**Background**

Workshops and packing lines move flat panels, sheets and closed boxes all day with air balancers. These workplaces have compressed air but no electric supply at the hoist. They need a hand-guided vacuum lifting gripper with suction cups, which hangs on the balancer's rope and lets one person grip, raise, turn, lower and release a load. We are a specialist maker of lifting aids, selling through dealers who install and service the tools. We expect to sell 150 a year.

**Goals**

- Lift 20 kg, level, from smooth airtight faces of 400 × 330 mm upwards, and hold larger panels picked up to 75 mm off centre.
- Hold at least twice the load, as EN 13155 asks, and still do so five minutes after the air fails.
- Refuse to lift on a weak grip, and refuse to release a hanging load.
- Show the state of the vacuum to the operator.
- Raise and lower with no more than 20 N of thumb force.
- Turn 180° each way without twisting the rope.
- Hang within 5° of level when empty.

**Constraints**

- Own mass up to 9 kg; plan size up to 450 × 450 mm; up to 400 mm from rope pin to work.
- Work may reach under the operator's hand, and only the cups may touch it.
- Filtered, unlubricated air at 4.8 to 6.9 bar, 400 normal l/min in all, hoist included.
- Balancer connections: 5 mm rope with thimble on a 6 mm pin; supply and hoist line G3/8; signals "suction on" G1/4 and "lift permitted" G1/8.
- Sideways push on the handle: 150 N. Proof load: twice payload and tool.
- A middle to premium product: safety and service come before price, but dealers compare prices.
- We have a general metalworking and assembly shop, with outside suppliers for castings, mouldings, rubber, machining, sheet work, heat treatment, coatings and pneumatics.

---

**Holding a panel when the air has gone**

The load is 20 × 9.81 = 196 N, so the cups must hold 392 N. One cup with a 100 mm sealing circle does that at -50 kPa: 7,850 mm² × 0.05 = 393 N. But the panel may be picked 75 mm off centre. About the cup's far edge, suction gives 393 × 0.05 = 20 N m and the load asks 196 × 0.125 = 25 N m, so the panel peels off. I need a spread pattern.

I take four bought bellows cups at 227 × 168 mm centres. Their 120 mm lips cover 347 × 288 mm, inside the smallest workpiece. With 90 mm sealing circles they hold 4 × 6,360 × 0.05 = 1,270 N at -50 kPa. About the far edge of the narrow side that is 1,270 × 0.129 = 164 N m against 196 × 0.204 = 40 N m.

Smaller cups would carry the load too. The large ones buy time: twice the load needs only 392 / (4 × 6,360) = 0.0154 MPa, or 15 kPa. From -50 kPa the vacuum may decay by 35 kPa before I lose the factor of two on a centred load.

A ribbed support inside each cup stops the bellows after 5 mm. The grip's lower end, 20 mm above the lips at rest, then still clears the work by 15 mm.

**The frame is the vacuum line**

I could bolt the cups to an aluminium profile and run a hose to each, but that adds four hoses, a distributor and a separate reservoir. Instead I weld the frame airtight from 304 tube: two rails and the post 31.75 mm square, two cross tubes 25.4 mm square, all with 2 mm walls. Inside volume is roughly 2 × 160 + 2 × 37 + 123 cm³, about half a litre. A check valve stands directly on the frame, so a torn hose or cracked filter bowl doesn't open the cups. The 4 mm tubes to gauge, switch and blow-off join on the cups' side, and one that comes off would bleed them: each needs a restrictor at the post, which isn't in the model yet.

A hollow G1/2 screw holds each cup and carries its air. Its clamp would dent a 2 mm tube wall, so a turned bush stands inside the rail under it. The bush is welded only at its foot, away from both sealing faces, so neither face needs machining after welding.

At proof load each cross tube sees up to 540 / 2 = 270 N at 113.5 mm, or 31 N m; over a section modulus of about 1,270 mm³ that is 24 MPa. The lug's two 6 × 7.94 mm sides carry 540 N at 6 MPa.

**Air for two users**

Without electricity the vacuum comes from an ejector. The bought multistage unit takes 130 l/min at 6 bar, so 130 × 7.9 / 7.0 = 147 at 6.9 bar. A 2 mm orifice holds the hoist to about 235. Together they take 382 of the 400 available, so lifting shouldn't starve the suction.

The ejector is screwed to the outside of the rear wall, where its mass works against the handle's. The lifting eye stands 4.5 mm ahead of the cups' middle to trim the rest.

**What the thumb has to move**

The handle stands on a 25.4 mm arm, tilted 25°. Two levers share one pin in a milled 6061 valve body: green feeds the hoist, red vents it through a brass throttle. A spool valve would need a closely fitted bore and would leak past its clearance, so a held load would creep. I choose two poppets with rubber seat washers, each in a brass insert that comes out from the front.

A closing spring of 0.9 mm wire gives 15 N shut and 21 N open. Air on the 3.96 mm stem adds 12.3 mm² × 0.69 = 8.5 N, and I allow 6 N for O-ring drag. The plunger stands 17.5 mm below the pin and the lever's knee 40 mm below it: (21 + 8.5 + 6) × 17.5 / 40 = 16 N at the thumb.

A sideways 150 N on the grip acts 162 mm from the arm's root: 24 N m, about 20 MPa in the arm. The grip core's 22 mm shoulder seats on the valve, so its M10 stub works in tension while it stays tight.

**Letting go only on the ground**

A green button starts suction and a red one releases; both sit in one bought twin head with two 3/2 valves. The interlocks are pneumatic:

- A vacuum switch set at -50 kPa opens the lift valve when suction is on and the vacuum deep enough, or when suction is off and the vacuum shallower than that. Any other state stops the lift and leaves the indicator orange.
- A threshold valve screwed into the hoist line blocks the red button until the rope is slack. The model still notes a setting for the tool and 2 kg, which would let go loads under about 2 kg. So the dealer must set it at two thirds of the pressure that carries the empty tool, or 5 kg of its 7.5. It senses that pressure without a hose that could come off.
- The lift, blow-off and vent valves are shut without air, and a non-return valve keeps the hoist's air from a failing supply. Lowering needs no supply.

**Turning under the rope**

A shackle in the lug carries a swivel: a 303 eye, a 6061 barrel and a rope fork, running on a 51100 thrust bearing. A plain washer would be cheaper, but it would drag under 270 N and wind up the rope. The stem's smallest section is 6.4 mm across, 32 mm², so 17 MPa at proof load.

**Making 150 a year**

No mould pays at this volume, so moulded pieces are bought standard parts. Tubes are sawn and drilled; caps, lug and plates are laser cut; chassis and hood are cut and bent from 1.9 and 1.52 mm 304. That asks for bend radii equal to the thickness, relief slots, and clinch nuts where the sheet is too thin for a thread. Round pieces are turned. Valve body, manifold and port block are milled from 6061, with every passage drilled from an outside face.

**Putting it together and opening it again**

1. Weld the frame with its 15 airtight seams, tap the standoffs, passivate and leak-test.
2. Screw on the cups, then the finished handle valve and button box.
3. Load the chassis with ejector and valves, lower it over the post, and add the port block.
4. Fit the vacuum hose, plug in the tubes except at the handle and hood, pass the hood over the upright handle lines, and plug in its own four tubes.
5. Add port plate and elbows, plug the five tubes into the handle, hang the swivel and wrap the lines.

Twenty polyurethane tubes, 8 mm for power and 4 mm for signals, join it all. For service the five handle tubes are unplugged and stood upright. The hood then lifts 80 mm on its own tubes, long enough to reach behind it.

**Against the brief**

- 20 kg at twice the load: met, 1,270 N at -50 kPa against 392 N. Level: within about 1° when centred, as the eye stands 4.5 mm ahead and 251 mm above.
- Smallest face: met, lips cover 347 × 288 mm of 400 × 330. 75 mm off centre: met for grip, 164 N m against 80 at twice the load, but the tool tilts and the operator must level it with 196 × 0.075 = 15 N m. That stays open: the buyer must allow it, or the lug needs an eye that shifts.
- Five minutes without air: to be tested. A centred load allows 35 kPa of loss, one off centre less.
- No lift on a weak grip: to be tested on the finished circuit. With suction off, the switch passes any vacuum short of 50 kPa, so the vent valve must be shown to empty the cups first.
- No release in the air: to be tested. The threshold must stand at 5 kg; the empty tool alone pulls 7.5 kg, so even the lightest load that hangs on the hoist's air blocks the red button; tests on the hoist must show that the line stays above the threshold while lowering and falls below it on the ground. The valve's setting begins at 0.5 bar, so the hoist must carry the empty tool at 0.5 × 7.5 / 5 = 0.75 bar or more. With its rope run out, the hoist holds a load on its own stop; the red lever can then empty the line, and the red button would drop the load. So the dealer must hang the hoist low enough for the empty tool to stand on the lowest floor it works over with rope to spare. Suction started in mid-air can't be stopped until the tool is set down.
- Vacuum display: met, with gauge and orange indicator.
- Thumb force: 16 N calculated at the knee, to be tested; missed less than 35.5 × 17.5 / 20 = 31 mm below the pin, so the paddle must be covered down to there.
- Turning: the swivel is free; 180° each way depends on the hoist's hoses, to be tested.
- Level when empty: about 2° nose down by estimate, to be tested.
- Mass: about 7.5 kg estimated against 9, to be weighed.
- Plan size: met, about 365 × 385 mm of 450 × 450. Rope pin to work: met, 251 + 31 + 57 = 339 mm of 400.
- Clear of the work: met, 15 mm under the grip.
- Air: 382 l/min calculated, to be measured; above 400 the orifice must shrink.
- Balancer connections: met, with a 6 mm pin hole across an 8 mm slot, two G3/8 elbows, and G1/4 and G1/8 for the signals.
- 150 N on the handle: to be tested. The arm is lightly stressed, but its weld bears on a 2 mm post wall that must stay airtight, and whose stress must be worked out first.
- Proof load: low stresses in cross tubes, lug and swivel stem; to be tested on every tool.
- Price: not costed.

Two weak spots remain. All four cups share one vacuum, so one lip over an edge loses the whole grip; the switch prevents lifting like that but can't save a load already up. Each hollow screw needs a throttle at its cup end, sized by test so that with one cup open the running ejector holds the load on the other three, yet can't reach the -50 kPa that permits a lift. Gripping and release will be slower. And the interlocks need many small valves and tubes, which take time to plug and check.

**A panel can still fall**

Holding a load with one lip over an edge is missed: the throttles aren't in the model that follows. With one cup open, a centred load hangs on the two cups beside it, and twice the load asks 392 / (2 × 6,360) = 0.031 MPa, or 31 kPa. A trial with the ejector, from 4.8 to 6.9 bar, must find a bore that keeps the vacuum between that and the switch's 50 kPa. The throttles, the restrictors at the post and the threshold's tests on the hoist hold up the release of the design.

design.py (build123d, millimetres) builds the pieces and their assembly, and ends with product, the parts list, where each made piece names the folder of its shop programs. Its other words: bodies: what moves as one, the first standing still; joins: how the copies of a body hold; joints: a tree, each at 0 in the pose drawn; stops: copies that meet at the end of a range; followers: pushed along until they touch; springs: their two ends; cables: drawn only; order: each copy with the way it comes from, and how far; show: about six seconds of the product at work; carries: the load of its use; yearly: how many are made in a year; spec: the ratings, loads, sizes and flows of such a product; tools: tool points with their payload. Part 1 of 3:

FILE: design.py
"""Hand-guided vacuum lifting gripper for an air balancer, 20 kg. The origin lies under the hanger, in the plane of the cup lips."""

from collections import namedtuple
from math import atan2, cos, degrees, hypot, pi, radians, sin, tan

from build123d import *


X, Y, Z = Vector(1, 0, 0), Vector(0, 1, 0), Vector(0, 0, 1)
ON_BASE = (Align.CENTER, Align.CENTER, Align.MIN)
UNDER = (Align.CENTER, Align.CENTER, Align.MAX)

# Threads: major diameter, pitch, tap drill. G are ISO 228 pipe threads.
Thread = namedtuple("Thread", "d pitch drill")
M3, M4, M5, M6 = Thread(3, 0.5, 2.5), Thread(4, 0.7, 3.3), Thread(5, 0.8, 4.2), Thread(6, 1, 5)
M8, M10 = Thread(8, 1.25, 6.8), Thread(10, 1.5, 8.5)
M12_FINE, M22_FINE, M27_FINE = Thread(12, 1, 11), Thread(22, 1, 21), Thread(27, 1, 26)
G18, G14, G38 = Thread(9.728, 0.907, 8.8), Thread(13.157, 1.337, 11.8), Thread(16.662, 1.337, 15.5)
G12, G34 = Thread(20.955, 1.814, 19), Thread(26.441, 1.814, 24.5)
CLEAR = {M3: 3.4, M4: 4.5, M5: 5.5}
DRILL_POINT = 118
FINE_RELIEF, COARSE_RELIEF = 1.5, 2.5  # widths of thread reliefs
Bore = namedtuple("Bore", "at along d depth thread tapped", defaults=(None, 0))

# Stock
SKIN, SHEET, PLATE = 1.52, 1.9, 3.04  # sheet gauges; each is bent to a radius of its thickness
TUBE = 31.75
SLIM_TUBE = 25.4
TUBE_WALL, TUBE_CORNER = 2, 3

# Welded frame: airtight, it is the vacuum manifold and reservoir
CUP_X, CUP_Y = 113.5, 84
FRAME_Z = 66
RAIL_LENGTH = 209
RAIL_BOTTOM, RAIL_TOP = FRAME_Z - TUBE / 2, FRAME_Z + TUBE / 2
RAIL_HOLE, BUSH_D, BUSH_BORE, BUSH_CROSS = 25, 24.8, 21.5, 12  # a welded bush takes each G1/2 screw's clamp
BUSH_FOOT_D, BUSH_TOP = 28, TUBE - TUBE_WALL
AIR_WAY = 18  # between rails, cross tubes and post
CROSS_LENGTH = CUP_X - TUBE
POST_BOTTOM, POST_TOP = 52, 212
PORT_BUSH_Z, PORT_BUSH_W, PORT_BUSH_LENGTH, PORT_BUSH_TAPS = 112, 19.05, 24, 11  # the frame's one port, on the post's right side
PORT_BUSH_HOLE, PORT_BUSH_SPIGOT = 12, 11.9
STANDOFF_D, STANDOFF_Y, STANDOFF_TAPPED = 12.7, 20, 8
VENT = 3

# Hanger
LUG_T, LUG_Z, LUG_FOOT = 7.94, 247, POST_TOP + PLATE
LUG_Y = -4.5  # the eye stands ahead of the cups' middle, so that the empty tool hangs level
LUG_EYE, LUG_BAR, LUG_SLOT_Y, LUG_SLOT_Z = 14, 6, 1.5, 229
SHACKLE_WIRE, SHACKLE_JAW, SHACKLE_LEG, BOW_EAR_D, BOW_EAR_T = 6, 12.5, 21.5, 12, 6.5  # D shackle 6 mm
SHACKLE_HALF = (SHACKLE_JAW + BOW_EAR_T) / 2
SHACKLE_PIN_HEAD, SHACKLE_PIN_LENGTH = (9, 5), 27
SHACKLE_AT = (2, -6.5, 225.3)  # the middle of its bow, as it lies in the foot of the slot
SWIVEL_DROOP = 24.5

# Swivel, along its axis from the shackle's pin
EYE_D, EYE_TAIL, EYE_TOP, EYE_FLATS, EYE_ROUND, EYE_HOLE = 18, 9, 15, 12, 7, 6.5
STEM_D, STEM_RELIEF, STEM_END = 9.95, 2, 39.5
STEM_WASHER = (8.4, 16, 1.6)  # ISO 7089 M8
BARREL_D, BARREL_FOOT, BARREL_TOP = 33, 15.5, 45.5
BARREL_FLOOR, BARREL_TAPPED = 3, 15.5
THRUST_BORE, THRUST_D, THRUST_H = 10, 24, 9  # thrust ball bearing 51100
THRUST_AT = BARREL_FOOT + BARREL_FLOOR
THRUST_SEAT = 3  # takes the housing washer only: cage and shaft washer turn clear above it
STEM_SHOULDER = THRUST_AT + THRUST_H  # the stem's nut is drawn tight against it
FORK_D, FORK_FLANGE, FORK_END, FORK_HOLE, FORK_HOLE_AT = 22, 1.5, 64, 6, 57
FORK_SPIGOT, FORK_BORE, FORK_BORE_DEPTH, FORK_SLOT, FORK_SLOT_DEPTH = 14.5, 18, 10, 8, 17  # 7 under the pin takes a 5 mm rope's thimble

# Housing
BOX_W, BOX_FRONT, BOX_REAR, BOX_BOTTOM, BOX_TOP = 280, -64, 44, 98, 188
CHASSIS_Z = 95
ROOF, FLOOR, REAR_WALL = BOX_TOP - SKIN, CHASSIS_Z + SHEET, BOX_REAR - SHEET
RELIEF = 2
HOOD_SCREW_X, HOOD_SCREW_Z = (-111, -38, 38, 111), 102
CLINCH_HOLE, CLINCH_SHANK, CLINCH_D, CLINCH_H = 4.2, 0.9, 6.3, 1.5  # self-clinching nut M3
SIDE_SCREW_Y, SIDE_SCREW_Z = 33, 165
LIP_H, TAB_LENGTH, TAB_H = 14, 18, 24
POST_GAP = 1
NOTCH_RIGHT, NOTCH_FRONT, NOTCH_CORNER = 96, -15, 4
WRAP_NOTCH_W, WRAP_NOTCH_FRONT = 38, -40
ARM_NOTCH_TOP = 125
LOOP_Y, LOOP_Z, LOOP_HOLE, LOOP_NECK = 12, 110, 15, 12  # a keyhole: the grommet stays on its line when the hood comes off
GLAND_W, GLAND_FRONT, GLAND_REAR, GLAND_T, GLAND_GRIP = 48, -45, 24, 3, 1
LEVER_ENTRY, BUTTON_ENTRY = (8, -28), (-11, -27)  # where the wrapped lines pass the hood
SEAM = 0.5
GUARD_LEG, GUARD_T = 26, 2
GAUGE_AT, GAUGE_CASE, GAUGE_BEZEL, GAUGE_DEPTH = (110.5, -39), 39, 43, 24
GAUGE_HOLE, GAUGE_STEM, GAUGE_SWEEP, NEEDLE_ZERO = 39.5, 19, 270, -40
GAUGE_ENGAGED, GAUGE_FITTING_H, BRACKET_TURN = 7, 21, 45
INDICATOR_AT, INDICATOR_DEPTH = (-115.5, -44), 30
PANEL_HOLE = 22.3  # IEC 60947-5-1, for 22 mm controls
BLOW_THROTTLE_AT, BLOW_THROTTLE_HOLE = (-36, -24), 12.3

# Hoist ports: supply and hoist line in front, warning and load signal behind. The hoist's hose leaves over the low warning elbow.
PORT_X, PORT_Y = (46, 80), (-4, 28)
ELBOW_H, ELBOW_REACH, ELBOW_TURN = {G38: 26, G14: 25, G18: 15}, {G38: 24, G14: 20, G18: 16}, {G38: 125, G14: 120, G18: 135}
BLOCK_LEFT, BLOCK_RIGHT, BLOCK_FRONT, BLOCK_H = 29, 99, -18, 24
BLOCK_BOTTOM = ROOF - BLOCK_H
BLOCK_SCREW_X, BLOCK_SCREW_Z, SENSE_Z = (35, 91), 174, 172
PLATE_SCREWS = [(x, sum(PORT_Y) / 2) for x in PORT_X]

# Control valves
MANIFOLD_LEFT, MANIFOLD_RIGHT, MANIFOLD_Z, MANIFOLD_H, MANIFOLD_T = -102, -26, 138, 30, 18
MANIFOLD_FACE, GALLERY_Y = REAR_WALL - MANIFOLD_T, REAR_WALL - MANIFOLD_T / 2
VALVE_X = {"lift": -40, "suction": -62, "blow-off": -84}
VALVE_SIZE, VALVE_PILOT, VALVE_SECOND, VALVE_SCREW = (20, 62, 22), 26, 15, (6.5, 10)
VALVE_INLET, SEAL_RECESS_D, SEAL_RECESS_H = 5, 9.5, 1.6
LIFT_ORIFICE = 2  # holds the hoist to 235 Nl/min, so that lifting doesn't starve the ejector
MANIFOLD_SCREWS = [(-44.5, 148), (-88.5, 148)]
LOGIC_SIZE, LOGIC_PITCH, LOGIC_SCREW, SWITCH_AT = (68, 16, 20), 12, 30, (-92, -47)
VENT_AF, VENT_BORE, VENT_LENGTH, VENT_SLEEVE = 17, 6, 34, (9, 23)
SENSOR_D, SENSOR_LENGTH, SENSOR_SOCKETS, SENSOR_MOUTH = 16, 26, (10, 20), 17

# Push-in fittings: across flats, barrel, height of the mouth
POWER_TUBE, SIGNAL_TUBE = 8, 4
FITTING = {POWER_TUBE: (14, 13, 15), SIGNAL_TUBE: (8, 8, 13)}
STUB = {G18: 6, M5: 4}
TWIN_PITCH, TWIN_H, BRANCH_OFFSET, NON_RETURN_H = 9, 18, 11, 25

# Vacuum line behind the housing
EJECTOR_LEFT, EJECTOR_RIGHT, EJECTOR_DEPTH, EJECTOR_BOTTOM, EJECTOR_TOP = -80, 92, 66, 84, 130  # a socket passes it to both rear cups' screws
EJECTOR_SCREWS = [(x, z) for x in (-21, 80) for z in (105, 121)]
EJECTOR_Y, EXHAUST_X, SUCTION_X, AIR_X = 79, -47, 8, 80
AIR_ELBOW_H, AIR_ELBOW_REACH = 20, 22
SILENCER_D, SILENCER_H, SILENCER_FACETS, SILENCER_MOUTH = 56, 121, 12, 31
MOUTH_DEPTH, MOUTH_PITCH = 16, 3
CHECK_H, CHECK_AF, FILTER_D, FILTER_H = 48, 25, 42, 28
PIPE_ENGAGED = 9
TAIL_HEX, TAIL_BARB, BARB_D, BARB_PITCH = 6, 20, 19.8, 5
HOSE_BORE, HOSE_D, HOSE_RIB, HOSE_PITCH = 19, 22, 25.5, 8

# Cups, bought with their plates, rings, screens and supports
CUP_TURN = 40  # of the clamp rings' split
PLATE_TOP, PLATE_D = 42, 74
SEALING_RING = (21, 26, 1.5)  # DIN 7603 A 21 x 26
BUSH_FOOT = RAIL_BOTTOM - PLATE_TOP - SEALING_RING[2]
FLANGE_D, FLANGE_UNDER, FLANGE_EDGE, FLANGE_ROOT = 90, 35, 37, 39
SPIGOT_D, SPIGOT_BORE, SPIGOT_END, PLATE_UNDER = 72, 64, 28, 34
HUB_D, HUB_END = 30, 24
CUP_TRAVEL = 5  # then the support stands on the load, and the grip's end is still 15 above it
SUPPORT_D, SUPPORT_BORE, SUPPORT_WALL, SUPPORT_RIBS, SUPPORT_FEET = 64.1, 34, 2, 12, 4
SCREEN_SEAT, SCREEN_D, SCREEN_Z, SCREEN_H = 24, 24.08, 27, 1.5
CIRCLIP_GROOVE, CIRCLIP_SLOT, CIRCLIP_T = 25.2, 1.3, 1.2  # DIN 472 24
SPANNER_HOLE, SPANNER_CIRCLE, SPANNER_DEPTH, SPANNER_TURN = 3.5, 56, 4, 22
LIP_D, FOLD_D, FOLD_Z, WAIST_D, WAIST_Z, RUBBER_WALL = 120, 127, 18.5, 90, 10, 2.5
BEAD_D, BEAD_SQUEEZE = 86, 0.7
RING_D, RING_BOTTOM, RING_JAW, RING_PLAY, RING_GAP = 97, 29, 32, 0.2, 0.4
EAR_X, EAR_Z, EAR_REACH, EAR_RADIUS = 49.5, 35, 55.5, 22
EAR_SEAT, EAR_COUNTERBORE, EAR_CLEAR, EAR_PILOT_RADII, EAR_PILOT_DEPTH = 5, 6, 3.2, (1.3, 1.15), 12
BANJO_AF, BANJO_HEAD, BANJO_CROWN, BANJO_BEVEL = 25.4, 5, 25, 1.4
BANJO_Z = RAIL_TOP + SEALING_RING[2]
BANJO_LENGTH, BANJO_THREAD, BANJO_NECK, BANJO_WAIST = 54, 18, 5, 18
BANJO_BORE, BANJO_DEPTH, BANJO_CROSS, FEED_STUB, FEED_RELIEF = 10, 42, 8, 12, 3

# Handle. Its origin is the valve's top front edge; y runs back along the arm, z up along the grip.
HANDLE_Y, HANDLE_Z, HANDLE_TILT = -183.5, 198.5, 25
HANDLE = Location((0, HANDLE_Y, HANDLE_Z), (-HANDLE_TILT, 0, 0))
BODY_W, BODY_H, BODY_FACE, BODY_REAR, BODY_CORNER = 50, 48, 19, 69, 2.5
BROW_H, BROW_ROOF, POCKET_W, POCKET_CORNER = 15, 2.5, 16.5, 5
BODY_SCREWS = [(x, z) for x in (-19.5, 19.5) for z in (-6, -42)]
ARM_Z, ARM_START = -30, BODY_REAR + PLATE
ARM_LENGTH = (-TUBE / 2 - HANDLE_Y - ARM_Z * sin(radians(HANDLE_TILT))) / cos(radians(HANDLE_TILT)) - ARM_START
LEVER_X, PIN_Y, PIN_Z, PIN_HOLE, PIN_D, PIN_END = 12.5, 7, -9.5, 4, 3.95, 2.5
CLIP_GROOVE, CLIP_D, CLIP_T, CLIP_SLOT = 3.2, 7, 0.6, 0.7  # DIN 6799 3.2
CLIP_X = BODY_W / 2 + 0.15  # with end play
LEVER_REST, LEVER_STROKE, LEVER_FACE, LEVER_HOLE = 8, 15, 7.5, 4.1
LEVER_PLAY = 6  # between plunger and brow, so that no lever holds its valve off the seat
LEVER_LIFTED = radians(LEVER_REST + LEVER_PLAY)
LEVER_TOP = (-BROW_ROOF - PIN_Z - LEVER_FACE * sin(LEVER_LIFTED)) / cos(LEVER_LIFTED)  # stops against the brow
YOKE_W, YOKE_BOTTOM, YOKE_BACK, YOKE_ROUND = 15.5, -6.5, 5, 4
LEVER_RELIEF, LEVER_NECK = 1.5, YOKE_W - 4 * SHEET  # between the reliefs of the yoke's bends
PADDLE_W, PADDLE_KNEE, PADDLE_TIP, PADDLE_BEND, PADDLE_ROUND, PADDLE_SHOULDER = 17, -40, 13, 15, 6, 3
PLUNGER_Z = -27
INSERT_FLANGE, INSERT_RIM, FLANGE_RECESS, INSERT_EYE, INSERT_EYE_DEPTH = 20, 1.5, 20.1, 7, 0.8
INSERT_PROUD = 0.1  # of the valve's face, so that the screw clamps the flange
KEEPER_RADIUS, KEEPER_ANGLE = 11, 50  # the screw stands in a notch of the flange, outward and below, and its head laps 1.85

# Lever valve's inside, from its face: two poppet valves
SEAT_BORE, SEAT_DEPTH, CHAMBER_BORE, CHAMBER_DEPTH = 14, 19, 12, 45  # stepped, so that no O-ring passes a port
LEAD_IN, LEAD_IN_ANGLE = 0.6, 30  # a side, at the mouth of each bore that an O-ring enters
LEAD_INS = ((SEAT_BORE, INSERT_RIM), (CHAMBER_BORE, SEAT_DEPTH))  # bore and the depth of its mouth
INSERT_D, INSERT_NOSE_D, INSERT_LENGTH, INSERT_BORE, INSERT_CROSS = 13.95, 11.95, 24, 4, 4
INSERT_GROOVES, GROOVE_W = ((9, 11.6), (21.5, 9.5)), 2  # middle and diameter
INSERT_WAIST, INSERT_WAIST_D, INSERT_WAIST_W = 16, 10, 6
THROAT_D, THROAT_END, THROAT_RAMP = 4.7, 13.5, 1  # the stem's O-ring passes the cross holes untouched, and the ramp leads it into its bore
POPPET_SEAT, POPPET_SEAT_D, POPPET_SEAT_ROOT = 24.8, 5.2, 6.8  # a raised rim, little wider than the stem: the supply lifts 6 N off it
PLUNGER_D, PLUNGER_WAIST_D, PLUNGER_WAIST, PLUNGER_TAIL_D, TAIL_ROOT = 3.96, 2, 11.5, 6, 0.5
STEM_RING, STEM_RING_SIZE, STEM_GROOVE_D, STEM_GROOVE_W = 5, (2.2, 1), 2.25, 1.5  # squeezed 12%: it drags 6 N at most, dry
WASHER_BORE, WASHER_D, WASHER_T, WASHER_SQUEEZE = 2.4, 8, 1.5, 0.2
WASHER_AT = POPPET_SEAT - WASHER_SQUEEZE
WASHER_SEAT_D, WASHER_BEAD_D, WASHER_BEAD_W = 2.5, 3.4, 0.8  # the bead keeps the seat washer against the collar
COLLAR_D, COLLAR = 9, (WASHER_AT + WASHER_T, 28)
SPRING_WIRE, SPRING_D, SPRING_COILS, SPRING_FREE = 0.9, 9, 8, 28  # 15 N at rest, 21 N pressed; the hoist's air adds 9 N
SPRING_FITTED = CHAMBER_DEPTH - COLLAR[1]
PASSAGE = 5
FORKED_D, FORKED_SLANT, FORKED_OFFSET, FORKED_DEPTH = 4, 24, 2, 27  # drilled through the hoist line's port into both chambers

SIDE_PORT_X, SIDE_PORT_Y, LINE_PORT_Y = 15, BODY_FACE + INSERT_WAIST, 48  # supply on the right, exhaust on the left, hoist line between
THROTTLE_AF, THROTTLE_COLLAR, THROTTLE_NECK, THROTTLE_H, THROTTLE_HOLE, THROTTLE_HOLE_Z = 12.7, 12.5, 4, 21, 4, 12
THROTTLE_STUB, THROTTLE_SEAT, THROTTLE_SEAT_Z, THROTTLE_TAPPED = 7, 3.4, 10, 6.5
NEEDLE_TOP, NEEDLE_SLOT = 37, (0.8, 1.5)
NEEDLE_TIP, NEEDLE_TIP_D, NEEDLE_CONE, NEEDLE_D, NEEDLE_THREAD = 8, 1.5, 4, 3.9, 16
GRIP_Y, GRIP_D, GRIP_GAP, GRIP_LENGTH, GRIP_ROUND = 37, 32, 1, 126, 7
CORE_D, CORE_LENGTH, CORE_BORE, CORE_DEPTH, CORE_STUB, CORE_TOMMY = 22.225, 123, 18, 100, 14, 6
SLEEVE_BORE, SLEEVE_DEPTH = 21, CORE_LENGTH - GRIP_GAP  # stretched over the core and glued
GUSSET_Y, GUSSET_LEFT, GUSSET_RIGHT, GUSSET_TOP, GUSSET_KNEE, GUSSET_BOTTOM, GUSSET_CORNER = 35, -76.5, -33.5, -3, -47, -103, 3
GUSSET_FLANGE, GUSSET_FOOT, GUSSET_SCREWS = 31, 19, [(48, -12), (48, -40)]
BUTTON_X, BUTTON_Z, BUTTON_PITCH, BUTTON_D, BUTTON_PROUD, BUTTON_STROKE = -55, -76, 26, 16.5, 3, 4
BEZEL_W, BEZEL_H, BEZEL_T, BEZEL_CORNER, BEZEL_SEAM = 29, 49, 12.5, 5.5, 4
DIVIDER = (24, 6, 0.6)  # the raised band between the buttons
CASE_W, CASE_H, CASE_WALL, CASE_LENGTH = 41.275, 50.8, 1.5, 52  # a 26 mm socket, 36 across, reaches the panel nut
CASE_VENT, CASE_VENT_AT = 2, (7, -16)
CASE_TOP = BUTTON_Z + CASE_H / 2
CASE_OUTLET, SOCKET_CIRCLE, SOCKET_MOUTH = 22, 12, 62  # three collets stand out of the box's rear
KEY_W, KEY_REACH = 3.2, 24.1 - PANEL_HOLE / 2  # the notch of IEC 60947-5-1

# Spiral wraps
LEVER_WRAP_D, BUTTON_WRAP_D, AIR_WRAP_D, WRAP_WALL, WRAP_SLANT, WRAP_TAIL = 19.5, 14, 11, 1, 18, 6
GROMMET_LIP, GROMMET_T = 1.5, 2
GATHER = 30  # the length over which a bundle's tubes draw together


def plunger_nose(lever_angle):
    """Where the middle of a plunger's round nose lies, from the valve's face, when it touches its lever."""
    a = radians(lever_angle - LEVER_REST)
    return PIN_Y - BODY_FACE + (SHEET - LEVER_FACE + PLUNGER_D / 2 + (PIN_Z - PLUNGER_Z) * sin(a)) / cos(a)


PLUNGER_NOSE = plunger_nose(0)
PLUNGER_STROKE = plunger_nose(LEVER_STROKE) - PLUNGER_NOSE
PLUNGER_END = CHAMBER_DEPTH - PLUNGER_STROKE  # its tail is the lever's stop


def seat(point, axis=Z, turn=0):
    """The place of a piece whose own z lies along axis."""
    return Location(Plane(point, x_dir=Y if abs(axis.X) == 1 else X, z_dir=axis)) * Rot(0, 0, turn)


def tapped(at, along, thread, length):
    """A blind tapped hole, drilled three pitches deeper."""
    return Bore(at, along, thread.drill, length + 3 * thread.pitch, thread, length)


def relief(thread):
    """The diameter of the groove behind an outside thread."""
    return thread.drill - 0.4


def half_section(points):
    """A sketch of (radius, z) points, to revolve about z."""
    with BuildSketch(Plane.XZ) as section:
        with BuildLine():
            Polyline(points, close=True)
        make_face()
    return section.sketch


def steps(*lengths):
    """The half section of a solid stepped shaft: (diameter, from z, to z) for each step."""
    return half_section([(0, lengths[0][1]), *[(d / 2, z) for d, *ends in lengths for z in ends], (0, lengths[-1][2])])


def drill(*bores):
    """Cuts drilled and tapped holes, with the drill's point, from the piece in hand."""
    for bore in bores:
        radius, point = bore.d / 2, bore.d / 2 / tan(radians(DRILL_POINT / 2))
        mouth = [(bore.thread.d / 2, 0), (bore.thread.d / 2, bore.tapped), (radius, bore.tapped)] if bore.thread else [(radius, 0)]
        section = half_section([(0, 0), *mouth, (radius, bore.depth), (0, bore.depth + point)])
        revolve(seat(bore.at, bore.along) * section, Axis(bore.at, bore.along), mode=Mode.SUBTRACT)


def rounded(corners, plane=Plane.XY):
    """A sketch of corners (u, v) or (u, v, radius)."""
    with BuildSketch(plane) as outline:
        with BuildLine():
            Polyline([c[:2] for c in corners], close=True)
        make_face()
        for u, v, radius in (c for c in corners if len(c) == 3):
            fillet(outline.vertices().sort_by_distance((u, v, 0))[0], radius)
    return outline.sketch


def folded(corners, t, plane):
    """The section of a sheet whose outside runs anticlockwise through corners, bent to a radius of t."""
    points = [Vector(*c) for c in corners]
    inward = [Z.cross(b - a).normalized() for a, b in zip(points, points[1:])]
    inside = [p + (m + n) * (t / (1 + m.dot(n))) for p, m, n in zip(points, inward[:1] + inward, inward + inward[-1:])]
    side = lambda line, radius: [(p.X, p.Y, radius) if 0 < k < len(line) - 1 else (p.X, p.Y) for k, p in enumerate(line)]
    return rounded(side(points, 2 * t) + side(inside, t)[::-1], plane)


def tube_section(width, height, wall, plane=Plane.XY):
    with BuildSketch(plane) as section:
        RectangleRounded(width, height, TUBE_CORNER)
        RectangleRounded(width - 2 * wall, height - 2 * wall, TUBE_CORNER - wall, mode=Mode.SUBTRACT)
    return section.sketch


def hexagon(across_flats, z=0):
    with BuildSketch(Plane.XY.offset(z)) as section:
        RegularPolygon(across_flats / 2, 6, major_radius=False)
    return section.sketch


def rim(part, z, radius):
    """The circular edges of that radius at height z."""
    return [e for e in part.edges().filter_by(GeomType.CIRCLE) if abs(e.arc_center.Z - z) < 1e-3 and abs(e.radius - radius) < 1e-3]


# ---------------------------------------------------------------- frame

RAIL_BORES = [
    *[Bore((0, y, side * TUBE / 2), Z * -side, d, 2 * TUBE_WALL) for y in (-CUP_Y, CUP_Y) for side, d in ((1, BUSH_BORE), (-1, RAIL_HOLE))],
    Bore((-TUBE / 2, 0, 0), X, AIR_WAY, 2 * TUBE_WALL),
]
POST_BORES = [Bore((-TUBE / 2, 0, FRAME_Z), X, AIR_WAY, TUBE + 1), Bore((TUBE / 2, 0, PORT_BUSH_Z), -X, PORT_BUSH_HOLE, 2 * TUBE_WALL)]
BUSH_BORES = [Bore((0, BUSH_D / 2, TUBE / 2), -Y, BUSH_CROSS, BUSH_D + 1)]
PORT_BUSH_BORE = Bore((0, 0, PORT_BUSH_LENGTH), -Z, G18.drill, PORT_BUSH_LENGTH + 2 * TUBE_WALL, G18, 8)
PORT_BUSH_BORES = [Bore(tuple(side * (PORT_BUSH_W / 2) + Z * PORT_BUSH_TAPS), -side, M5.drill, PORT_BUSH_W / 2, M5, 7) for side in (-X, Y)]
STANDOFF_BORES = [tapped((0, 0, 0), -Z, M5, STANDOFF_TAPPED)]
ARM_BORES = [Bore((0, ARM_LENGTH / 2, -SLIM_TUBE / 2), Z, VENT, 2 * TUBE_WALL)]


def make_rail():
    with BuildPart() as rail:
        extrude(tube_section(TUBE, TUBE, TUBE_WALL, Plane.XZ), RAIL_LENGTH / 2, both=True)
        drill(*RAIL_BORES)
    return rail.part


def make_rail_bush():
    """Goes up into the rail as far as its foot, and props the top wall. Its one seam lies at the foot's shoulder, clear of both sealing rings."""
    with BuildPart() as bush:
        revolve(steps((BUSH_FOOT_D, -BUSH_FOOT, 0), (BUSH_D, 0, BUSH_TOP)), Axis.Z)
        chamfer(rim(bush, BUSH_TOP, BUSH_D / 2), 0.4)
        Hole(BUSH_BORE / 2)
        drill(*BUSH_BORES)
    return bush.part


def make_port_bush():
    """Tapped before welding, well away from its seam: the vent valve in its end, gauge and switch in front, blow-off on top."""
    with BuildPart() as bush:
        Box(PORT_BUSH_W, PORT_BUSH_W, PORT_BUSH_LENGTH, align=ON_BASE)
        Cylinder(PORT_BUSH_SPIGOT / 2, TUBE_WALL, align=UNDER)
        chamfer(rim(bush, -TUBE_WALL, PORT_BUSH_SPIGOT / 2), 0.4)
        drill(PORT_BUSH_BORE, *PORT_BUSH_BORES)
    return bush.part


def make_cross_tube():
    with BuildPart() as tube:
        extrude(tube_section(SLIM_TUBE, SLIM_TUBE, TUBE_WALL), CROSS_LENGTH, dir=Z)
    return tube.part


def make_post():
    with BuildPart() as post:
        extrude(tube_section(TUBE, TUBE, TUBE_WALL, Plane.XY.offset(POST_BOTTOM)), POST_TOP - POST_BOTTOM, dir=Z)
        drill(*POST_BORES)
    return post.part


def make_arm():
    with BuildPart() as arm:
        extrude(tube_section(SLIM_TUBE, SLIM_TUBE, TUBE_WALL, Plane.XZ), ARM_LENGTH + SLIM_TUBE, dir=Y)
        split(bisect_by=Plane((0, ARM_LENGTH, 0), z_dir=Y.rotate(Axis.X, HANDLE_TILT)), keep=Keep.BOTTOM)
        drill(*ARM_BORES)
    return arm.part


def make_tube_cap(thickness=SHEET):
    with BuildPart() as cap:
        with BuildSketch():
            RectangleRounded(TUBE, TUBE, TUBE_CORNER)
        extrude(amount=thickness)
    return cap.part


def make_post_cap():
    return make_tube_cap(PLATE)


def make_lug():
    """Flat, about the middle of its eye, which is the top of a leaning slot."""
    width, low = LUG_EYE + 2 * LUG_BAR, Vector(LUG_SLOT_Y - LUG_Y, LUG_SLOT_Z - LUG_Z)
    with BuildPart() as lug:
        with BuildSketch():
            SlotCenterPoint(low / 2, low, width)
            with Locations(low):
                Rectangle(width, LUG_SLOT_Z - LUG_FOOT, align=(Align.CENTER, Align.MAX))
            SlotCenterPoint(low / 2, low, LUG_EYE, mode=Mode.SUBTRACT)
        extrude(amount=LUG_T)
    return lug.part


def make_handle_plate():
    with BuildPart() as plate:
        with BuildSketch():
            RectangleRounded(BODY_W, BODY_H, BODY_CORNER, align=(Align.CENTER, Align.MAX))
            with Locations(BODY_SCREWS):
                Circle(CLEAR[M4] / 2, mode=Mode.SUBTRACT)
        extrude(amount=PLATE)
    return plate.part


def make_standoff():
    height = CHASSIS_Z - RAIL_TOP
    with BuildPart() as standoff:
        Cylinder(STANDOFF_D / 2, height, align=UNDER)
        chamfer(rim(standoff, 0, STANDOFF_D / 2), 0.5)
        drill(*STANDOFF_BORES)
    return standoff.part


# ---------------------------------------------------------------- housing

INNER_X, LIP_Y = BOX_W / 2 - SKIN, BOX_FRONT + SKIN
SLOT_X = TUBE / 2 + POST_GAP
STANDOFFS = [(x, y) for x in (-CUP_X, CUP_X) for y in (-STANDOFF_Y, STANDOFF_Y)]
LOGIC_SCREWS = [(SWITCH_AT[0] + side * LOGIC_SCREW, SWITCH_AT[1]) for side in (-1, 1)]
BUSH_NOTCH = (SLOT_X + PORT_BUSH_LENGTH, PORT_BUSH_W + 2 * POST_GAP)
REAR_HOLES = [*EJECTOR_SCREWS, *MANIFOLD_SCREWS, *[(x, BLOCK_SCREW_Z) for x in BLOCK_SCREW_X]]
CHASSIS_BORES = [  # for clinch nuts, from the side that the screws come from
    *[Bore((x, LIP_Y, HOOD_SCREW_Z), Y, CLINCH_HOLE, 2 * SHEET) for x in HOOD_SCREW_X],
    *[Bore((side * INNER_X, SIDE_SCREW_Y, SIDE_SCREW_Z), X * -side, CLINCH_HOLE, 2 * SHEET) for side in (-1, 1)],
    *[Bore((x, y, FLOOR), -Z, CLINCH_HOLE, 2 * SHEET) for x, y in LOGIC_SCREWS],
]
HOOD_HOLES = [(GAUGE_AT, GAUGE_HOLE), (INDICATOR_AT, PANEL_HOLE), (BLOW_THROTTLE_AT, BLOW_THROTTLE_HOLE)]
HOOD_NOTCH = [
    (-WRAP_NOTCH_W / 2, WRAP_NOTCH_FRONT, 8), (WRAP_NOTCH_W / 2, WRAP_NOTCH_FRONT, 8), (WRAP_NOTCH_W / 2, NOTCH_FRONT),
    (NOTCH_RIGHT, NOTCH_FRONT, NOTCH_CORNER), (NOTCH_RIGHT, BOX_REAR + 1), (-WRAP_NOTCH_W / 2, BOX_REAR + 1),
]


def make_chassis():
    """Floor, front lip, rear wall and two tabs for the hood's sides; a slot passes post, port bush and arm."""
    half = INNER_X - 2 * SHEET
    with BuildPart() as chassis:
        tray = [(LIP_Y, CHASSIS_Z + LIP_H), (LIP_Y, CHASSIS_Z), (BOX_REAR, CHASSIS_Z), (BOX_REAR, ROOF)]
        extrude(folded(tray, SHEET, Plane.YZ), half, both=True)
        tabs = [(INNER_X, BOX_REAR - TAB_LENGTH), (INNER_X, BOX_REAR), (-INNER_X, BOX_REAR), (-INNER_X, BOX_REAR - TAB_LENGTH)]
        extrude(folded(tabs, SHEET, Plane.XY.offset(SIDE_SCREW_Z)), TAB_H / 2, both=True)
        with BuildSketch(Plane.XZ.offset(-BOX_REAR)):
            with Locations([(x, SIDE_SCREW_Z + side * (TAB_H + RELIEF) / 2) for x in (-half, half) for side in (-1, 1)]):
                SlotOverall(2 * RELIEF, RELIEF)
            with Locations(REAR_HOLES):
                Circle(CLEAR[M4] / 2)
        extrude(amount=SHEET, mode=Mode.SUBTRACT)
        with BuildSketch(Plane.XY.offset(CHASSIS_Z)):
            with Locations((0, SLOT_X)):
                RectangleRounded(2 * SLOT_X, BOX_REAR - BOX_FRONT, TUBE_CORNER, align=(Align.CENTER, Align.MAX))
            RectangleRounded(*BUSH_NOTCH, POST_GAP, align=(Align.MIN, Align.CENTER))
            with Locations(STANDOFFS):
                Circle(CLEAR[M5] / 2)
        extrude(amount=LIP_H, mode=Mode.SUBTRACT)
        drill(*CHASSIS_BORES)
    return chassis.part


def make_hood():
    """Top, front and sides; the guards cover its open front corners."""
    half, setback = BOX_W / 2, 2 * SKIN
    with BuildPart() as hood:
        sides = [(half, BOX_BOTTOM), (half, BOX_TOP), (-half, BOX_TOP), (-half, BOX_BOTTOM)]
        extrude(folded(sides, SKIN, Plane.XZ.offset(-BOX_REAR)), BOX_REAR - BOX_FRONT - setback, dir=-Y)
        front = [(BOX_FRONT + 2 * setback, BOX_TOP), (BOX_FRONT, BOX_TOP), (BOX_FRONT, BOX_BOTTOM)]
        extrude(folded(front, SKIN, Plane.YZ), half - setback, both=True)
        with BuildSketch(Plane.XY.offset(BOX_TOP)):
            add(rounded(HOOD_NOTCH))
            for place, d in HOOD_HOLES:
                with Locations(place):
                    Circle(d / 2)
        extrude(amount=-SKIN, mode=Mode.SUBTRACT)
        with BuildSketch(Plane.XZ.offset(-BOX_FRONT)):
            with Locations([(x, HOOD_SCREW_Z) for x in HOOD_SCREW_X]):
                Circle(CLEAR[M3] / 2)
            with Locations((0, BOX_BOTTOM)):
                RectangleRounded(SLIM_TUBE + 2 * POST_GAP, 2 * (ARM_NOTCH_TOP - BOX_BOTTOM), TUBE_CORNER)
        extrude(amount=-SKIN, mode=Mode.SUBTRACT)
        with BuildSketch(Plane.YZ.offset(half)):
            with Locations((LOOP_Y, LOOP_Z)):
                Circle(LOOP_HOLE / 2)
                Rectangle(LOOP_NECK, LOOP_Z - BOX_BOTTOM, align=(Align.CENTER, Align.MAX))
        extrude(amount=-SKIN, mode=Mode.SUBTRACT)
        with BuildSketch(Plane.YZ):
            with Locations((SIDE_SCREW_Y, SIDE_SCREW_Z)):
                Circle(CLEAR[M3] / 2)
        extrude(amount=half, both=True, mode=Mode.SUBTRACT)
    return hood.part


def make_corner_guard():
    """About the hood's right front corner."""
    with BuildPart() as guard:
        legs = [(GUARD_T - GUARD_LEG, -GUARD_T), (GUARD_T, -GUARD_T), (GUARD_T, GUARD_LEG - GUARD_T)]
        extrude(folded(legs, GUARD_T, Plane.XY), (ROOF - BOX_BOTTOM) / 2, both=True)
    return guard.part


def make_line_gland():
    """Grips the post and the two wrapped lines under the hood's notch, and keeps them off its edge."""
    with BuildPart() as gland:
        with BuildSketch():
            with Locations((0, GLAND_FRONT)):
                RectangleRounded(GLAND_W, GLAND_REAR - GLAND_FRONT, 2, align=(Align.CENTER, Align.MIN))
            RectangleRounded(TUBE - GLAND_GRIP, TUBE - GLAND_GRIP, TUBE_CORNER, mode=Mode.SUBTRACT)
            for place, d in ((LEVER_ENTRY, LEVER_WRAP_D), (BUTTON_ENTRY, BUTTON_WRAP_D)):
                with Locations(place):
                    Circle((d - GLAND_GRIP) / 2, mode=Mode.SUBTRACT)
        extrude(amount=GLAND_T)
    return gland.part


PORTS = {
    "supply": ((PORT_X[0], PORT_Y[0]), G38, G18), "hoist": ((PORT_X[1], PORT_Y[0]), G38, G18),
    "warning": ((PORT_X[0], PORT_Y[1]), G18, M5), "load": ((PORT_X[1], PORT_Y[1]), G14, M5),
}  # place, the elbow's thread, the fitting's thread
SENSE_PORT = Bore((PORT_X[1], BLOCK_FRONT, SENSE_Z), Y, M5.drill, PORT_Y[0] - BLOCK_FRONT, M5, 5.5)  # into the hoist line
BLOCK_BORES = [
    SENSE_PORT,
    *[tapped((*place, ROOF), -Z, elbow, 10) for place, elbow, _ in PORTS.values()],
    *[tapped((*place, ROOF), -Z, M3, 8) for place in PLATE_SCREWS],
    *[Bore((*place, BLOCK_BOTTOM), Z, fitting.drill, BLOCK_H / 2, fitting, 7) for place, _, fitting in PORTS.values()],
    *[tapped((x, REAR_WALL, BLOCK_SCREW_Z), -Y, M4, 10) for x in BLOCK_SCREW_X],
]
VALVE_SCREWS = [(x + side * VALVE_SCREW[0], MANIFOLD_Z + side * VALVE_SCREW[1]) for x in VALVE_X.values() for side in (-1, 1)]
MANIFOLD_BORES = [
    Bore((MANIFOLD_LEFT, GALLERY_Y, MANIFOLD_Z), X, M5.drill, 14, M5, 6),
    Bore((MANIFOLD_RIGHT, GALLERY_Y, MANIFOLD_Z), -X, G18.drill, MANIFOLD_RIGHT - VALVE_X["blow-off"] + VALVE_INLET, G18, 8),
    *[Bore((x, MANIFOLD_FACE, MANIFOLD_Z), Y, LIFT_ORIFICE if name == "lift" else VALVE_INLET, MANIFOLD_T / 2) for name, x in VALVE_X.items()],
    *[tapped((x, MANIFOLD_FACE, z), Y, M3, 9.5) for x, z in VALVE_SCREWS],
    *[tapped((x, REAR_WALL, z), -Y, M4, 10) for x, z in MANIFOLD_SCREWS],
]


def make_port_plate():
    left, right, front = SEAM - WRAP_NOTCH_W / 2, NOTCH_RIGHT - SEAM, NOTCH_FRONT + SEAM
    with BuildPart() as plate:
        with BuildSketch():
            add(rounded([(SLOT_X, front), (right, front, NOTCH_CORNER - SEAM), (right, BOX_REAR), (left, BOX_REAR), (left, SLOT_X), (SLOT_X, SLOT_X, TUBE_CORNER)]))
            for place, elbow, _ in PORTS.values():
                with Locations(place):
                    Circle(round(elbow.d + 0.5, 1) / 2, mode=Mode.SUBTRACT)
            with Locations(PLATE_SCREWS):
                Circle(CLEAR[M3] / 2, mode=Mode.SUBTRACT)
        extrude(amount=SKIN)
    return plate.part


def make_port_block():
    with BuildPart() as block:
        with Locations((BLOCK_LEFT, BLOCK_FRONT, BLOCK_BOTTOM)):
            Box(BLOCK_RIGHT - BLOCK_LEFT, REAR_WALL - BLOCK_FRONT, BLOCK_H, align=Align.MIN)
        drill(*BLOCK_BORES)
    return block.part


def make_manifold():
    with BuildPart() as manifold:
        with Locations((MANIFOLD_LEFT, GALLERY_Y, MANIFOLD_Z)):
            Box(MANIFOLD_RIGHT - MANIFOLD_LEFT, MANIFOLD_T, MANIFOLD_H, align=(Align.MIN, Align.CENTER, Align.CENTER))
        with BuildSketch(Plane.XZ.offset(-MANIFOLD_FACE)):
            with Locations([(x, MANIFOLD_Z) for x in VALVE_X.values()]):
                Circle(SEAL_RECESS_D / 2)
        extrude(amount=-SEAL_RECESS_H, mode=Mode.SUBTRACT)
        drill(*MANIFOLD_BORES)
    return manifold.part


# ---------------------------------------------------------------- cups

SPANNER_BORES = [Bore(tuple((X * (SPANNER_CIRCLE / 2)).rotate(Axis.Z, 90 * k + SPANNER_TURN) + Z * PLATE_TOP), -Z, SPANNER_HOLE, SPANNER_DEPTH) for k in range(4)]
BANJO_BORES = [Bore((0, BANJO_WAIST / 2, FRAME_Z - BANJO_Z), -Y, BANJO_CROSS, BANJO_WAIST + 1)]


def make_cup_plate():
    with BuildPart() as plate:
        revolve(half_section([
            (G12.d / 2, PLATE_TOP), (PLATE_D / 2, PLATE_TOP), (PLATE_D / 2, FLANGE_ROOT),
            (FLANGE_D / 2, FLANGE_EDGE), (FLANGE_D / 2, FLANGE_UNDER), (SPIGOT_D / 2, FLANGE_UNDER), (SPIGOT_D / 2, SPIGOT_END),
            (SPIGOT_BORE / 2, SPIGOT_END), (SPIGOT_BORE / 2, PLATE_UNDER), (HUB_D / 2, PLATE_UNDER), (HUB_D / 2, HUB_END), (G12.d / 2, HUB_END),
        ]), Axis.Z)
        groove = (SCREEN_Z - CIRCLIP_SLOT, SCREEN_Z)
        revolve(steps((SCREEN_SEAT, HUB_END, groove[0]), (CIRCLIP_GROOVE, *groove), (SCREEN_SEAT, SCREEN_Z, SCREEN_Z + SCREEN_H)), Axis.Z, mode=Mode.SUBTRACT)
        chamfer(rim(plate, SPIGOT_END, SPIGOT_D / 2), 1)
        drill(*SPANNER_BORES)
    return plate.part


def make_cup_support():
    """Two rings on ribs. The ribs' feet stop the bellows and keep thin work flat; the air passes between them."""
    with BuildPart() as support:
        with BuildSketch(Plane.XY.offset(PLATE_UNDER)):
            for outside in (SUPPORT_D / 2, SUPPORT_BORE / 2 + SUPPORT_WALL):
                Circle(outside)
                Circle(outside - SUPPORT_WALL, mode=Mode.SUBTRACT)
        extrude(amount=CUP_TRAVEL + SUPPORT_FEET - PLATE_UNDER)
        chamfer(rim(support, PLATE_UNDER, SUPPORT_D / 2), 0.5)
        with BuildSketch(Plane.XY.offset(PLATE_UNDER)):
            with PolarLocations((SUPPORT_D + SUPPORT_BORE) / 4, SUPPORT_RIBS):
                Rectangle((SUPPORT_D - SUPPORT_BORE) / 2 - SUPPORT_WALL, SUPPORT_WALL)
        extrude(amount=CUP_TRAVEL - PLATE_UNDER)
    return support.part


def cup_rubber_sections():
    """Half sections of the bellows as a solid, and of the room in it."""
    bore, neck, bead = SPIGOT_D / 2, SPIGOT_D / 2 + RUBBER_WALL, BEAD_D / 2
    lip, fold, waist, wall = LIP_D / 2, FOLD_D / 2, WAIST_D / 2, RUBBER_WALL
    shoulder, jaw = (RING_D / 2 - 1.5, RING_BOTTOM - 1), RING_JAW - BEAD_SQUEEZE
    with BuildSketch(Plane.XZ) as outside:
        with BuildLine():
            Polyline((waist + 1.5, WAIST_Z - 2), (lip, 1.2), (lip, 0), (0, 0), (0, FLANGE_UNDER), (bead, FLANGE_UNDER), (bead, jaw + 0.5), (neck, jaw), (neck, RING_BOTTOM - 0.3), shoulder)
            ThreePointArc(shoulder, (fold - 11, FOLD_Z + 7.3), (fold - 5.5, FOLD_Z + 4))
            Line((fold - 5.5, FOLD_Z + 4), (fold - 3.5, FOLD_Z + 4))
            ThreePointArc((fold - 3.5, FOLD_Z + 4), (fold, FOLD_Z), (fold - 3, FOLD_Z - 4))
            Line((fold - 3, FOLD_Z - 4), (waist + 1.5, WAIST_Z + 2))
            ThreePointArc((waist + 1.5, WAIST_Z + 2), (waist, WAIST_Z), (waist + 1.5, WAIST_Z - 2))
        make_face()
    with BuildSketch(Plane.XZ) as room:
        with BuildLine():
            Polyline((waist + 0.5, WAIST_Z - 4.2), (lip - wall, 0), (0, 0), (0, FLANGE_UNDER), (bore, FLANGE_UNDER), (bore, RING_BOTTOM - wall), (shoulder[0] - 0.5, shoulder[1] - wall))
            ThreePointArc((shoulder[0] - 0.5, shoulder[1] - wall), (fold - 12, FOLD_Z + 5), (fold - 6, FOLD_Z + 1.5))
            Line((fold - 6, FOLD_Z + 1.5), (fold - 3.7, FOLD_Z + 1.5))
            ThreePointArc((fold - 3.7, FOLD_Z + 1.5), (fold - wall, FOLD_Z), (fold - 3.7, FOLD_Z - 1.5))
            Line((fold - 3.7, FOLD_Z - 1.5), (waist + 1, WAIST_Z + 4.4))
            ThreePointArc((waist + 1, WAIST_Z + 4.4), (waist - wall, WAIST_Z), (waist + 0.5, WAIST_Z - 4.2))
        make_face()
    return outside.sketch, room.sketch


def make_cup_rubber():
    outside, room = cup_rubber_sections()
    with BuildPart() as rubber:
        revolve(outside, Axis.Z)
        revolve(room, Axis.Z, mode=Mode.SUBTRACT)
    return rubber.part


def clamp_ring_room():
    """The half section of what the ring encloses: its vee draws the rubber's bead against the plate's flange."""
    top, groove, jaw = PLATE_D / 2 + RING_PLAY, FLANGE_D / 2 + RING_PLAY, SPIGOT_D / 2 + RUBBER_WALL - RING_PLAY
    return half_section([
        (0, RING_BOTTOM), (jaw, RING_BOTTOM), (jaw, RING_JAW), (groove, RING_JAW + 0.7), (groove, FLANGE_EDGE - 0.05),
        (top, FLANGE_ROOT - 0.05), (top, PLATE_TOP), (0, PLATE_TOP),
    ])


def make_clamp_ring_half():
    """One ear takes a screw's head, the other its mate's thread."""
    outer, top, jaw = RING_D / 2, PLATE_D / 2 + RING_PLAY, SPIGOT_D / 2 + RUBBER_WALL - RING_PLAY
    with BuildPart() as ring:
        revolve(rounded([(0, RING_BOTTOM), (jaw, RING_BOTTOM), (outer, RING_BOTTOM + 0.6, 2), (outer, PLATE_TOP - 0.8, 7), (top, PLATE_TOP), (0, PLATE_TOP)], Plane.XZ), Axis.Z)
        ear = rounded([(0, RING_BOTTOM + 0.2), (EAR_RADIUS, RING_BOTTOM + 0.8, 3), (EAR_RADIUS, PLATE_TOP - 1.2, 7), (0, PLATE_TOP - 0.2)], Plane.XZ)
        for x in (EAR_RADIUS - EAR_REACH, EAR_REACH - EAR_RADIUS):
            revolve(Pos(x, 0, 0) * Rot(0, 0, -90) * ear, Axis((x, 0, 0), Z))
        revolve(clamp_ring_room(), Axis.Z, mode=Mode.SUBTRACT)
        split(bisect_by=Plane.ZX.offset(RING_GAP / 2))
        with Locations(seat((EAR_X, 0, EAR_Z), Y)):
            Cylinder(EAR_CLEAR / 2, EAR_SEAT, align=ON_BASE, mode=Mode.SUBTRACT)
        with Locations(seat((EAR_X, EAR_SEAT, EAR_Z), Y)):
            Cone(EAR_COUNTERBORE / 2, EAR_COUNTERBORE / 2 + 0.2, EAR_RADIUS, align=ON_BASE, mode=Mode.SUBTRACT)
        with Locations(seat((-EAR_X, 0, EAR_Z), Y)):
            Cone(*EAR_PILOT_RADII, EAR_PILOT_DEPTH, align=ON_BASE, mode=Mode.SUBTRACT)
    return ring.part


def make_hollow_screw(stub=0):
    """Holds a cup to its rail and joins their air; the origin is under the head."""
    corner, thread_end = BANJO_AF / 2 / cos(radians(30)), BANJO_THREAD - BANJO_LENGTH
    with BuildPart() as screw:
        extrude(hexagon(BANJO_AF), BANJO_HEAD)
        revolve(half_section([(BANJO_CROWN / 2, BANJO_HEAD), (corner + 0.2, BANJO_HEAD - BANJO_BEVEL), (corner + 0.2, BANJO_HEAD)]), Axis.Z, mode=Mode.SUBTRACT)
        revolve(steps((G12.d, -BANJO_LENGTH, thread_end), (BANJO_WAIST, thread_end, -BANJO_NECK), (G12.d, -BANJO_NECK, 0)), Axis.Z)
        chamfer(rim(screw, -BANJO_LENGTH, G12.d / 2), 1.2)
        if stub:
            revolve(steps((BANJO_WAIST, BANJO_HEAD, BANJO_HEAD + FEED_RELIEF), (G12.d, BANJO_HEAD + FEED_RELIEF, BANJO_HEAD + stub)), Axis.Z)
            chamfer(rim(screw, BANJO_HEAD + stub, G12.d / 2), 1.2)
        drill(Bore((0, 0, -BANJO_LENGTH), Z, BANJO_BORE, BANJO_LENGTH + BANJO_HEAD + stub if stub else BANJO_DEPTH), *BANJO_BORES)
    return screw.part


def make_feed_screw():  # the rear left cup's screw also carries the check valve
    return make_hollow_screw(FEED_STUB)


# ---------------------------------------------------------------- handle

KEEPERS = [(side * (LEVER_X + KEEPER_RADIUS * cos(radians(KEEPER_ANGLE))), PLUNGER_Z - KEEPER_RADIUS * sin(radians(KEEPER_ANGLE))) for side in (-1, 1)]
BODY_BORES = {
    "front": [bore for x, z in KEEPERS for bore in (Bore((x, BODY_FACE, z), Y, CLEAR[M3], INSERT_RIM + 0.5), tapped((x, BODY_FACE, z), Y, M3, 9))],
    "rear": [tapped((x, BODY_REAR, z), -Y, M4, 10.5) for x, z in BODY_SCREWS],
    "top": [
        *[tapped((x, y, 0), -Z, G18, 8) for x, y in ((SIDE_PORT_X, SIDE_PORT_Y), (-SIDE_PORT_X, SIDE_PORT_Y), (0, LINE_PORT_Y))],
        *[Bore((x, SIDE_PORT_Y, 0), -Z, PASSAGE, -PLUNGER_Z) for x in (SIDE_PORT_X, -SIDE_PORT_X)],
    ],
    "forked": [Bore((side * FORKED_OFFSET, LINE_PORT_Y, 0), (-Z).rotate(Axis.Y, side * FORKED_SLANT), FORKED_D, FORKED_DEPTH) for side in (-1, 1)],
    "bottom": [tapped((0, GRIP_Y, -BODY_H), Z, M10, CORE_STUB + 1)],
    "pin": [Bore((-BODY_W / 2, PIN_Y, PIN_Z), X, PIN_HOLE, BODY_W / 2 + LEVER_X / 2), Bore((BODY_W / 2, PIN_Y, PIN_Z), -X, PIN_HOLE, LEVER_X)],
    "left": [tapped((-BODY_W / 2, y, z), X, M4, 8) for y, z in GUSSET_SCREWS],
}
LEVER_BORES = [Bore((-YOKE_W / 2, 0, 0), X, LEVER_HOLE, YOKE_W + 2)]
INSERT_BORES = [Bore((0, INSERT_WAIST_D / 2, INSERT_WAIST), -Y, INSERT_CROSS, INSERT_WAIST_D + 1)]
THROTTLE_BORES = [Bore(tuple(way * (-THROTTLE_AF / 2) + Z * THROTTLE_HOLE_Z), way, THROTTLE_HOLE, THROTTLE_AF + 1) for way in (Y.rotate(Axis.Z, 60 * k) for k in range(3))]
CORE_BORES = [Bore((0, CORE_D / 2, -1.5 * CORE_TOMMY), -Y, CORE_TOMMY, CORE_D + 1)]
CASE_BORES = [Bore((CASE_W / 2, *CASE_VENT_AT), -X, CASE_VENT, 2 * CASE_WALL)]
STEM_GROOVE = (STEM_RING - STEM_GROOVE_W / 2, STEM_RING + STEM_GROOVE_W / 2)

def make_valve_body():
    """Two valve bores, joined behind the inserts by the hoist line's forked passage."""
    with BuildPart() as body:
        with BuildSketch(Plane.XZ):
            RectangleRounded(BODY_W, BODY_H, BODY_CORNER, align=(Align.CENTER, Align.MAX))
        extrude(amount=-BODY_REAR)
        with Locations((0, 0, -BROW_H)):
            Box(BODY_W, BODY_FACE, BODY_H, align=(Align.CENTER, Align.MIN, Align.MAX), mode=Mode.SUBTRACT)
        with BuildSketch(Plane.XY.offset(-BROW_ROOF)):
            with Locations((-LEVER_X, 0), (LEVER_X, 0)):
                RectangleRounded(POCKET_W, 2 * BODY_FACE, POCKET_CORNER)
        extrude(amount=-BROW_H, mode=Mode.SUBTRACT)
        with Locations([seat((x, BODY_FACE, PLUNGER_Z), Y) for x in (-LEVER_X, LEVER_X)]):
            Cylinder(CHAMBER_BORE / 2, CHAMBER_DEPTH, align=ON_BASE, mode=Mode.SUBTRACT)
            Cylinder(FLANGE_RECESS / 2, INSERT_RIM, align=ON_BASE, mode=Mode.SUBTRACT)
            for d, mouth in LEAD_INS:
                with Locations((0, 0, mouth)):
                    Cone(d / 2 + LEAD_IN, d / 2, LEAD_IN / tan(radians(LEAD_IN_ANGLE)), align=ON_BASE, mode=Mode.SUBTRACT)
        drill(*[Bore((x, BODY_FACE, PLUNGER_Z), Y, SEAT_BORE, SEAT_DEPTH) for x in (-LEVER_X, LEVER_X)])
        drill(*[bore for bores in BODY_BORES.values() for bore in bores])
    return body.part


def make_valve_insert():
    with BuildPart() as insert:
        revolve(steps((INSERT_FLANGE, -INSERT_PROUD, INSERT_RIM), (INSERT_D, INSERT_RIM, INSERT_WAIST), (INSERT_NOSE_D, INSERT_WAIST, INSERT_LENGTH)), Axis.Z)
        chamfer(rim(insert, INSERT_LENGTH, INSERT_NOSE_D / 2), 0.3)
        with Locations((0, 0, INSERT_LENGTH)):
            Cone(POPPET_SEAT_ROOT / 2, POPPET_SEAT_D / 2, POPPET_SEAT - INSERT_LENGTH, align=ON_BASE)
        for middle, width, d in (*[(z, GROOVE_W, d) for z, d in INSERT_GROOVES], (INSERT_WAIST, INSERT_WAIST_W, INSERT_WAIST_D)):
            with BuildSketch(Plane.XZ):
                with Locations((d / 2, middle)):
                    Rectangle(INSERT_D, width, align=(Align.MIN, Align.CENTER))
            revolve(axis=Axis.Z, mode=Mode.SUBTRACT)
        bore, throat = INSERT_BORE / 2, THROAT_D / 2
        revolve(half_section([
            (0, -INSERT_PROUD), (INSERT_EYE / 2, -INSERT_PROUD), (INSERT_EYE / 2, INSERT_EYE_DEPTH), (bore, INSERT_EYE_DEPTH),
            (bore, THROAT_END - THROAT_RAMP), (throat, THROAT_END), (throat, POPPET_SEAT), (0, POPPET_SEAT),
        ]), Axis.Z, mode=Mode.SUBTRACT)
        with Locations((KEEPER_RADIUS, 0)):
            Hole(CLEAR[M3] / 2)
        drill(*INSERT_BORES)
    return insert.part


def make_plunger():
    """Pushed in, it lifts the seat washer off the insert's rim, and its waist joins the cross holes to the hoist line."""
    bead = WASHER_AT - WASHER_BEAD_W
    with BuildPart() as plunger:
        revolve(steps(
            (PLUNGER_D, PLUNGER_NOSE, STEM_GROOVE[0]), (STEM_GROOVE_D, *STEM_GROOVE), (PLUNGER_D, STEM_GROOVE[1], PLUNGER_WAIST),
            (PLUNGER_WAIST_D, PLUNGER_WAIST, bead), (WASHER_BEAD_D, bead, WASHER_AT), (WASHER_SEAT_D, WASHER_AT, COLLAR[0]),
            (COLLAR_D, *COLLAR), (PLUNGER_TAIL_D, COLLAR[1], PLUNGER_END),
        ), Axis.Z)
        chamfer(rim(plunger, PLUNGER_END, PLUNGER_TAIL_D / 2), 0.5)
        fillet(rim(plunger, COLLAR[1], PLUNGER_TAIL_D / 2), TAIL_ROOT)
        with Locations((0, 0, PLUNGER_NOSE)):
            Sphere(PLUNGER_D / 2)
    return plunger.part


def make_valve_spring():
    return make_ring(SPRING_D - 2 * SPRING_WIRE, SPRING_D, SPRING_FITTED)


def make_lever():
    """About its pin: a yoke, and a paddle with its tip bent toward the grip."""
    tip = Vector(-LEVER_FACE, PADDLE_KNEE) + Vector(0, -PADDLE_TIP).rotate(Axis.Z, PADDLE_BEND)
    with BuildPart() as lever:
        yoke = [(-YOKE_W / 2, YOKE_BACK), (-YOKE_W / 2, -LEVER_FACE), (YOKE_W / 2, -LEVER_FACE), (YOKE_W / 2, YOKE_BACK)]
        extrude(folded(yoke, SHEET, Plane.XY.offset(YOKE_BOTTOM)), LEVER_TOP - YOKE_BOTTOM, dir=Z)
        fillet(lever.edges().filter_by(Axis.X).group_by(Axis.Y)[-1], YOKE_ROUND)
        paddle = [(-LEVER_FACE, YOKE_BOTTOM), (-LEVER_FACE, PADDLE_KNEE), (tip.X, tip.Y)]
        extrude(folded(paddle, SHEET, Plane.YZ), PADDLE_W / 2, both=True)
        fillet([e for e in lever.edges().group_by(Axis.Z)[1] if e.length < PADDLE_W], PADDLE_ROUND)
        with BuildSketch(Plane.XZ.offset(LEVER_FACE)):
            with Locations((-PADDLE_W / 2, YOKE_BOTTOM - LEVER_RELIEF / 2), (PADDLE_W / 2, YOKE_BOTTOM - LEVER_RELIEF / 2)):
                SlotOverall(PADDLE_W - LEVER_NECK, LEVER_RELIEF)
        extrude(amount=-SHEET, mode=Mode.SUBTRACT)
        shoulders = [(x, SHEET / 2 - LEVER_FACE, YOKE_BOTTOM - LEVER_RELIEF) for x in (-PADDLE_W / 2, PADDLE_W / 2)]
        fillet([min(lever.edges().filter_by(Axis.Y), key=lambda edge: (edge.center() - Vector(corner)).length) for corner in shoulders], PADDLE_SHOULDER)
        drill(*LEVER_BORES)
    return lever.part


def make_lever_pin():
    half, end = CLIP_X, BODY_W / 2 + PIN_END
    with BuildPart() as pin:
        revolve(steps(
            (PIN_D, -end, -half - CLIP_SLOT), (CLIP_GROOVE, -half - CLIP_SLOT, -half), (PIN_D, -half, half),
            (CLIP_GROOVE, half, half + CLIP_SLOT), (PIN_D, half + CLIP_SLOT, end),
        ), Axis.Z)
        chamfer(rim(pin, -end, PIN_D / 2) + rim(pin, end, PIN_D / 2), 0.4)
    return pin.part


def make_throttle_body():
    """Sets the lowering speed: the exhaust passes the needle and leaves by six holes."""
    with BuildPart() as body:
        extrude(hexagon(THROTTLE_AF, THROTTLE_NECK), THROTTLE_H - THROTTLE_NECK)
        revolve(half_section([(THROTTLE_AF / 2, THROTTLE_H), (THROTTLE_AF / 2 + 1.2, THROTTLE_H - 1.2), (THROTTLE_AF / 2 + 1.2, THROTTLE_H)]), Axis.Z, mode=Mode.SUBTRACT)
        revolve(steps((G18.d, -THROTTLE_STUB, -FINE_RELIEF), (relief(G18), -FINE_RELIEF, 0), (THROTTLE_COLLAR, 0, THROTTLE_NECK)), Axis.Z)
        chamfer(rim(body, -THROTTLE_STUB, G18.d / 2), 0.7)
        Hole(THROTTLE_SEAT / 2)
        drill(Bore((0, 0, THROTTLE_H), -Z, M5.drill, THROTTLE_H - THROTTLE_SEAT_Z, M5, THROTTLE_TAPPED), *THROTTLE_BORES)
    return body.part
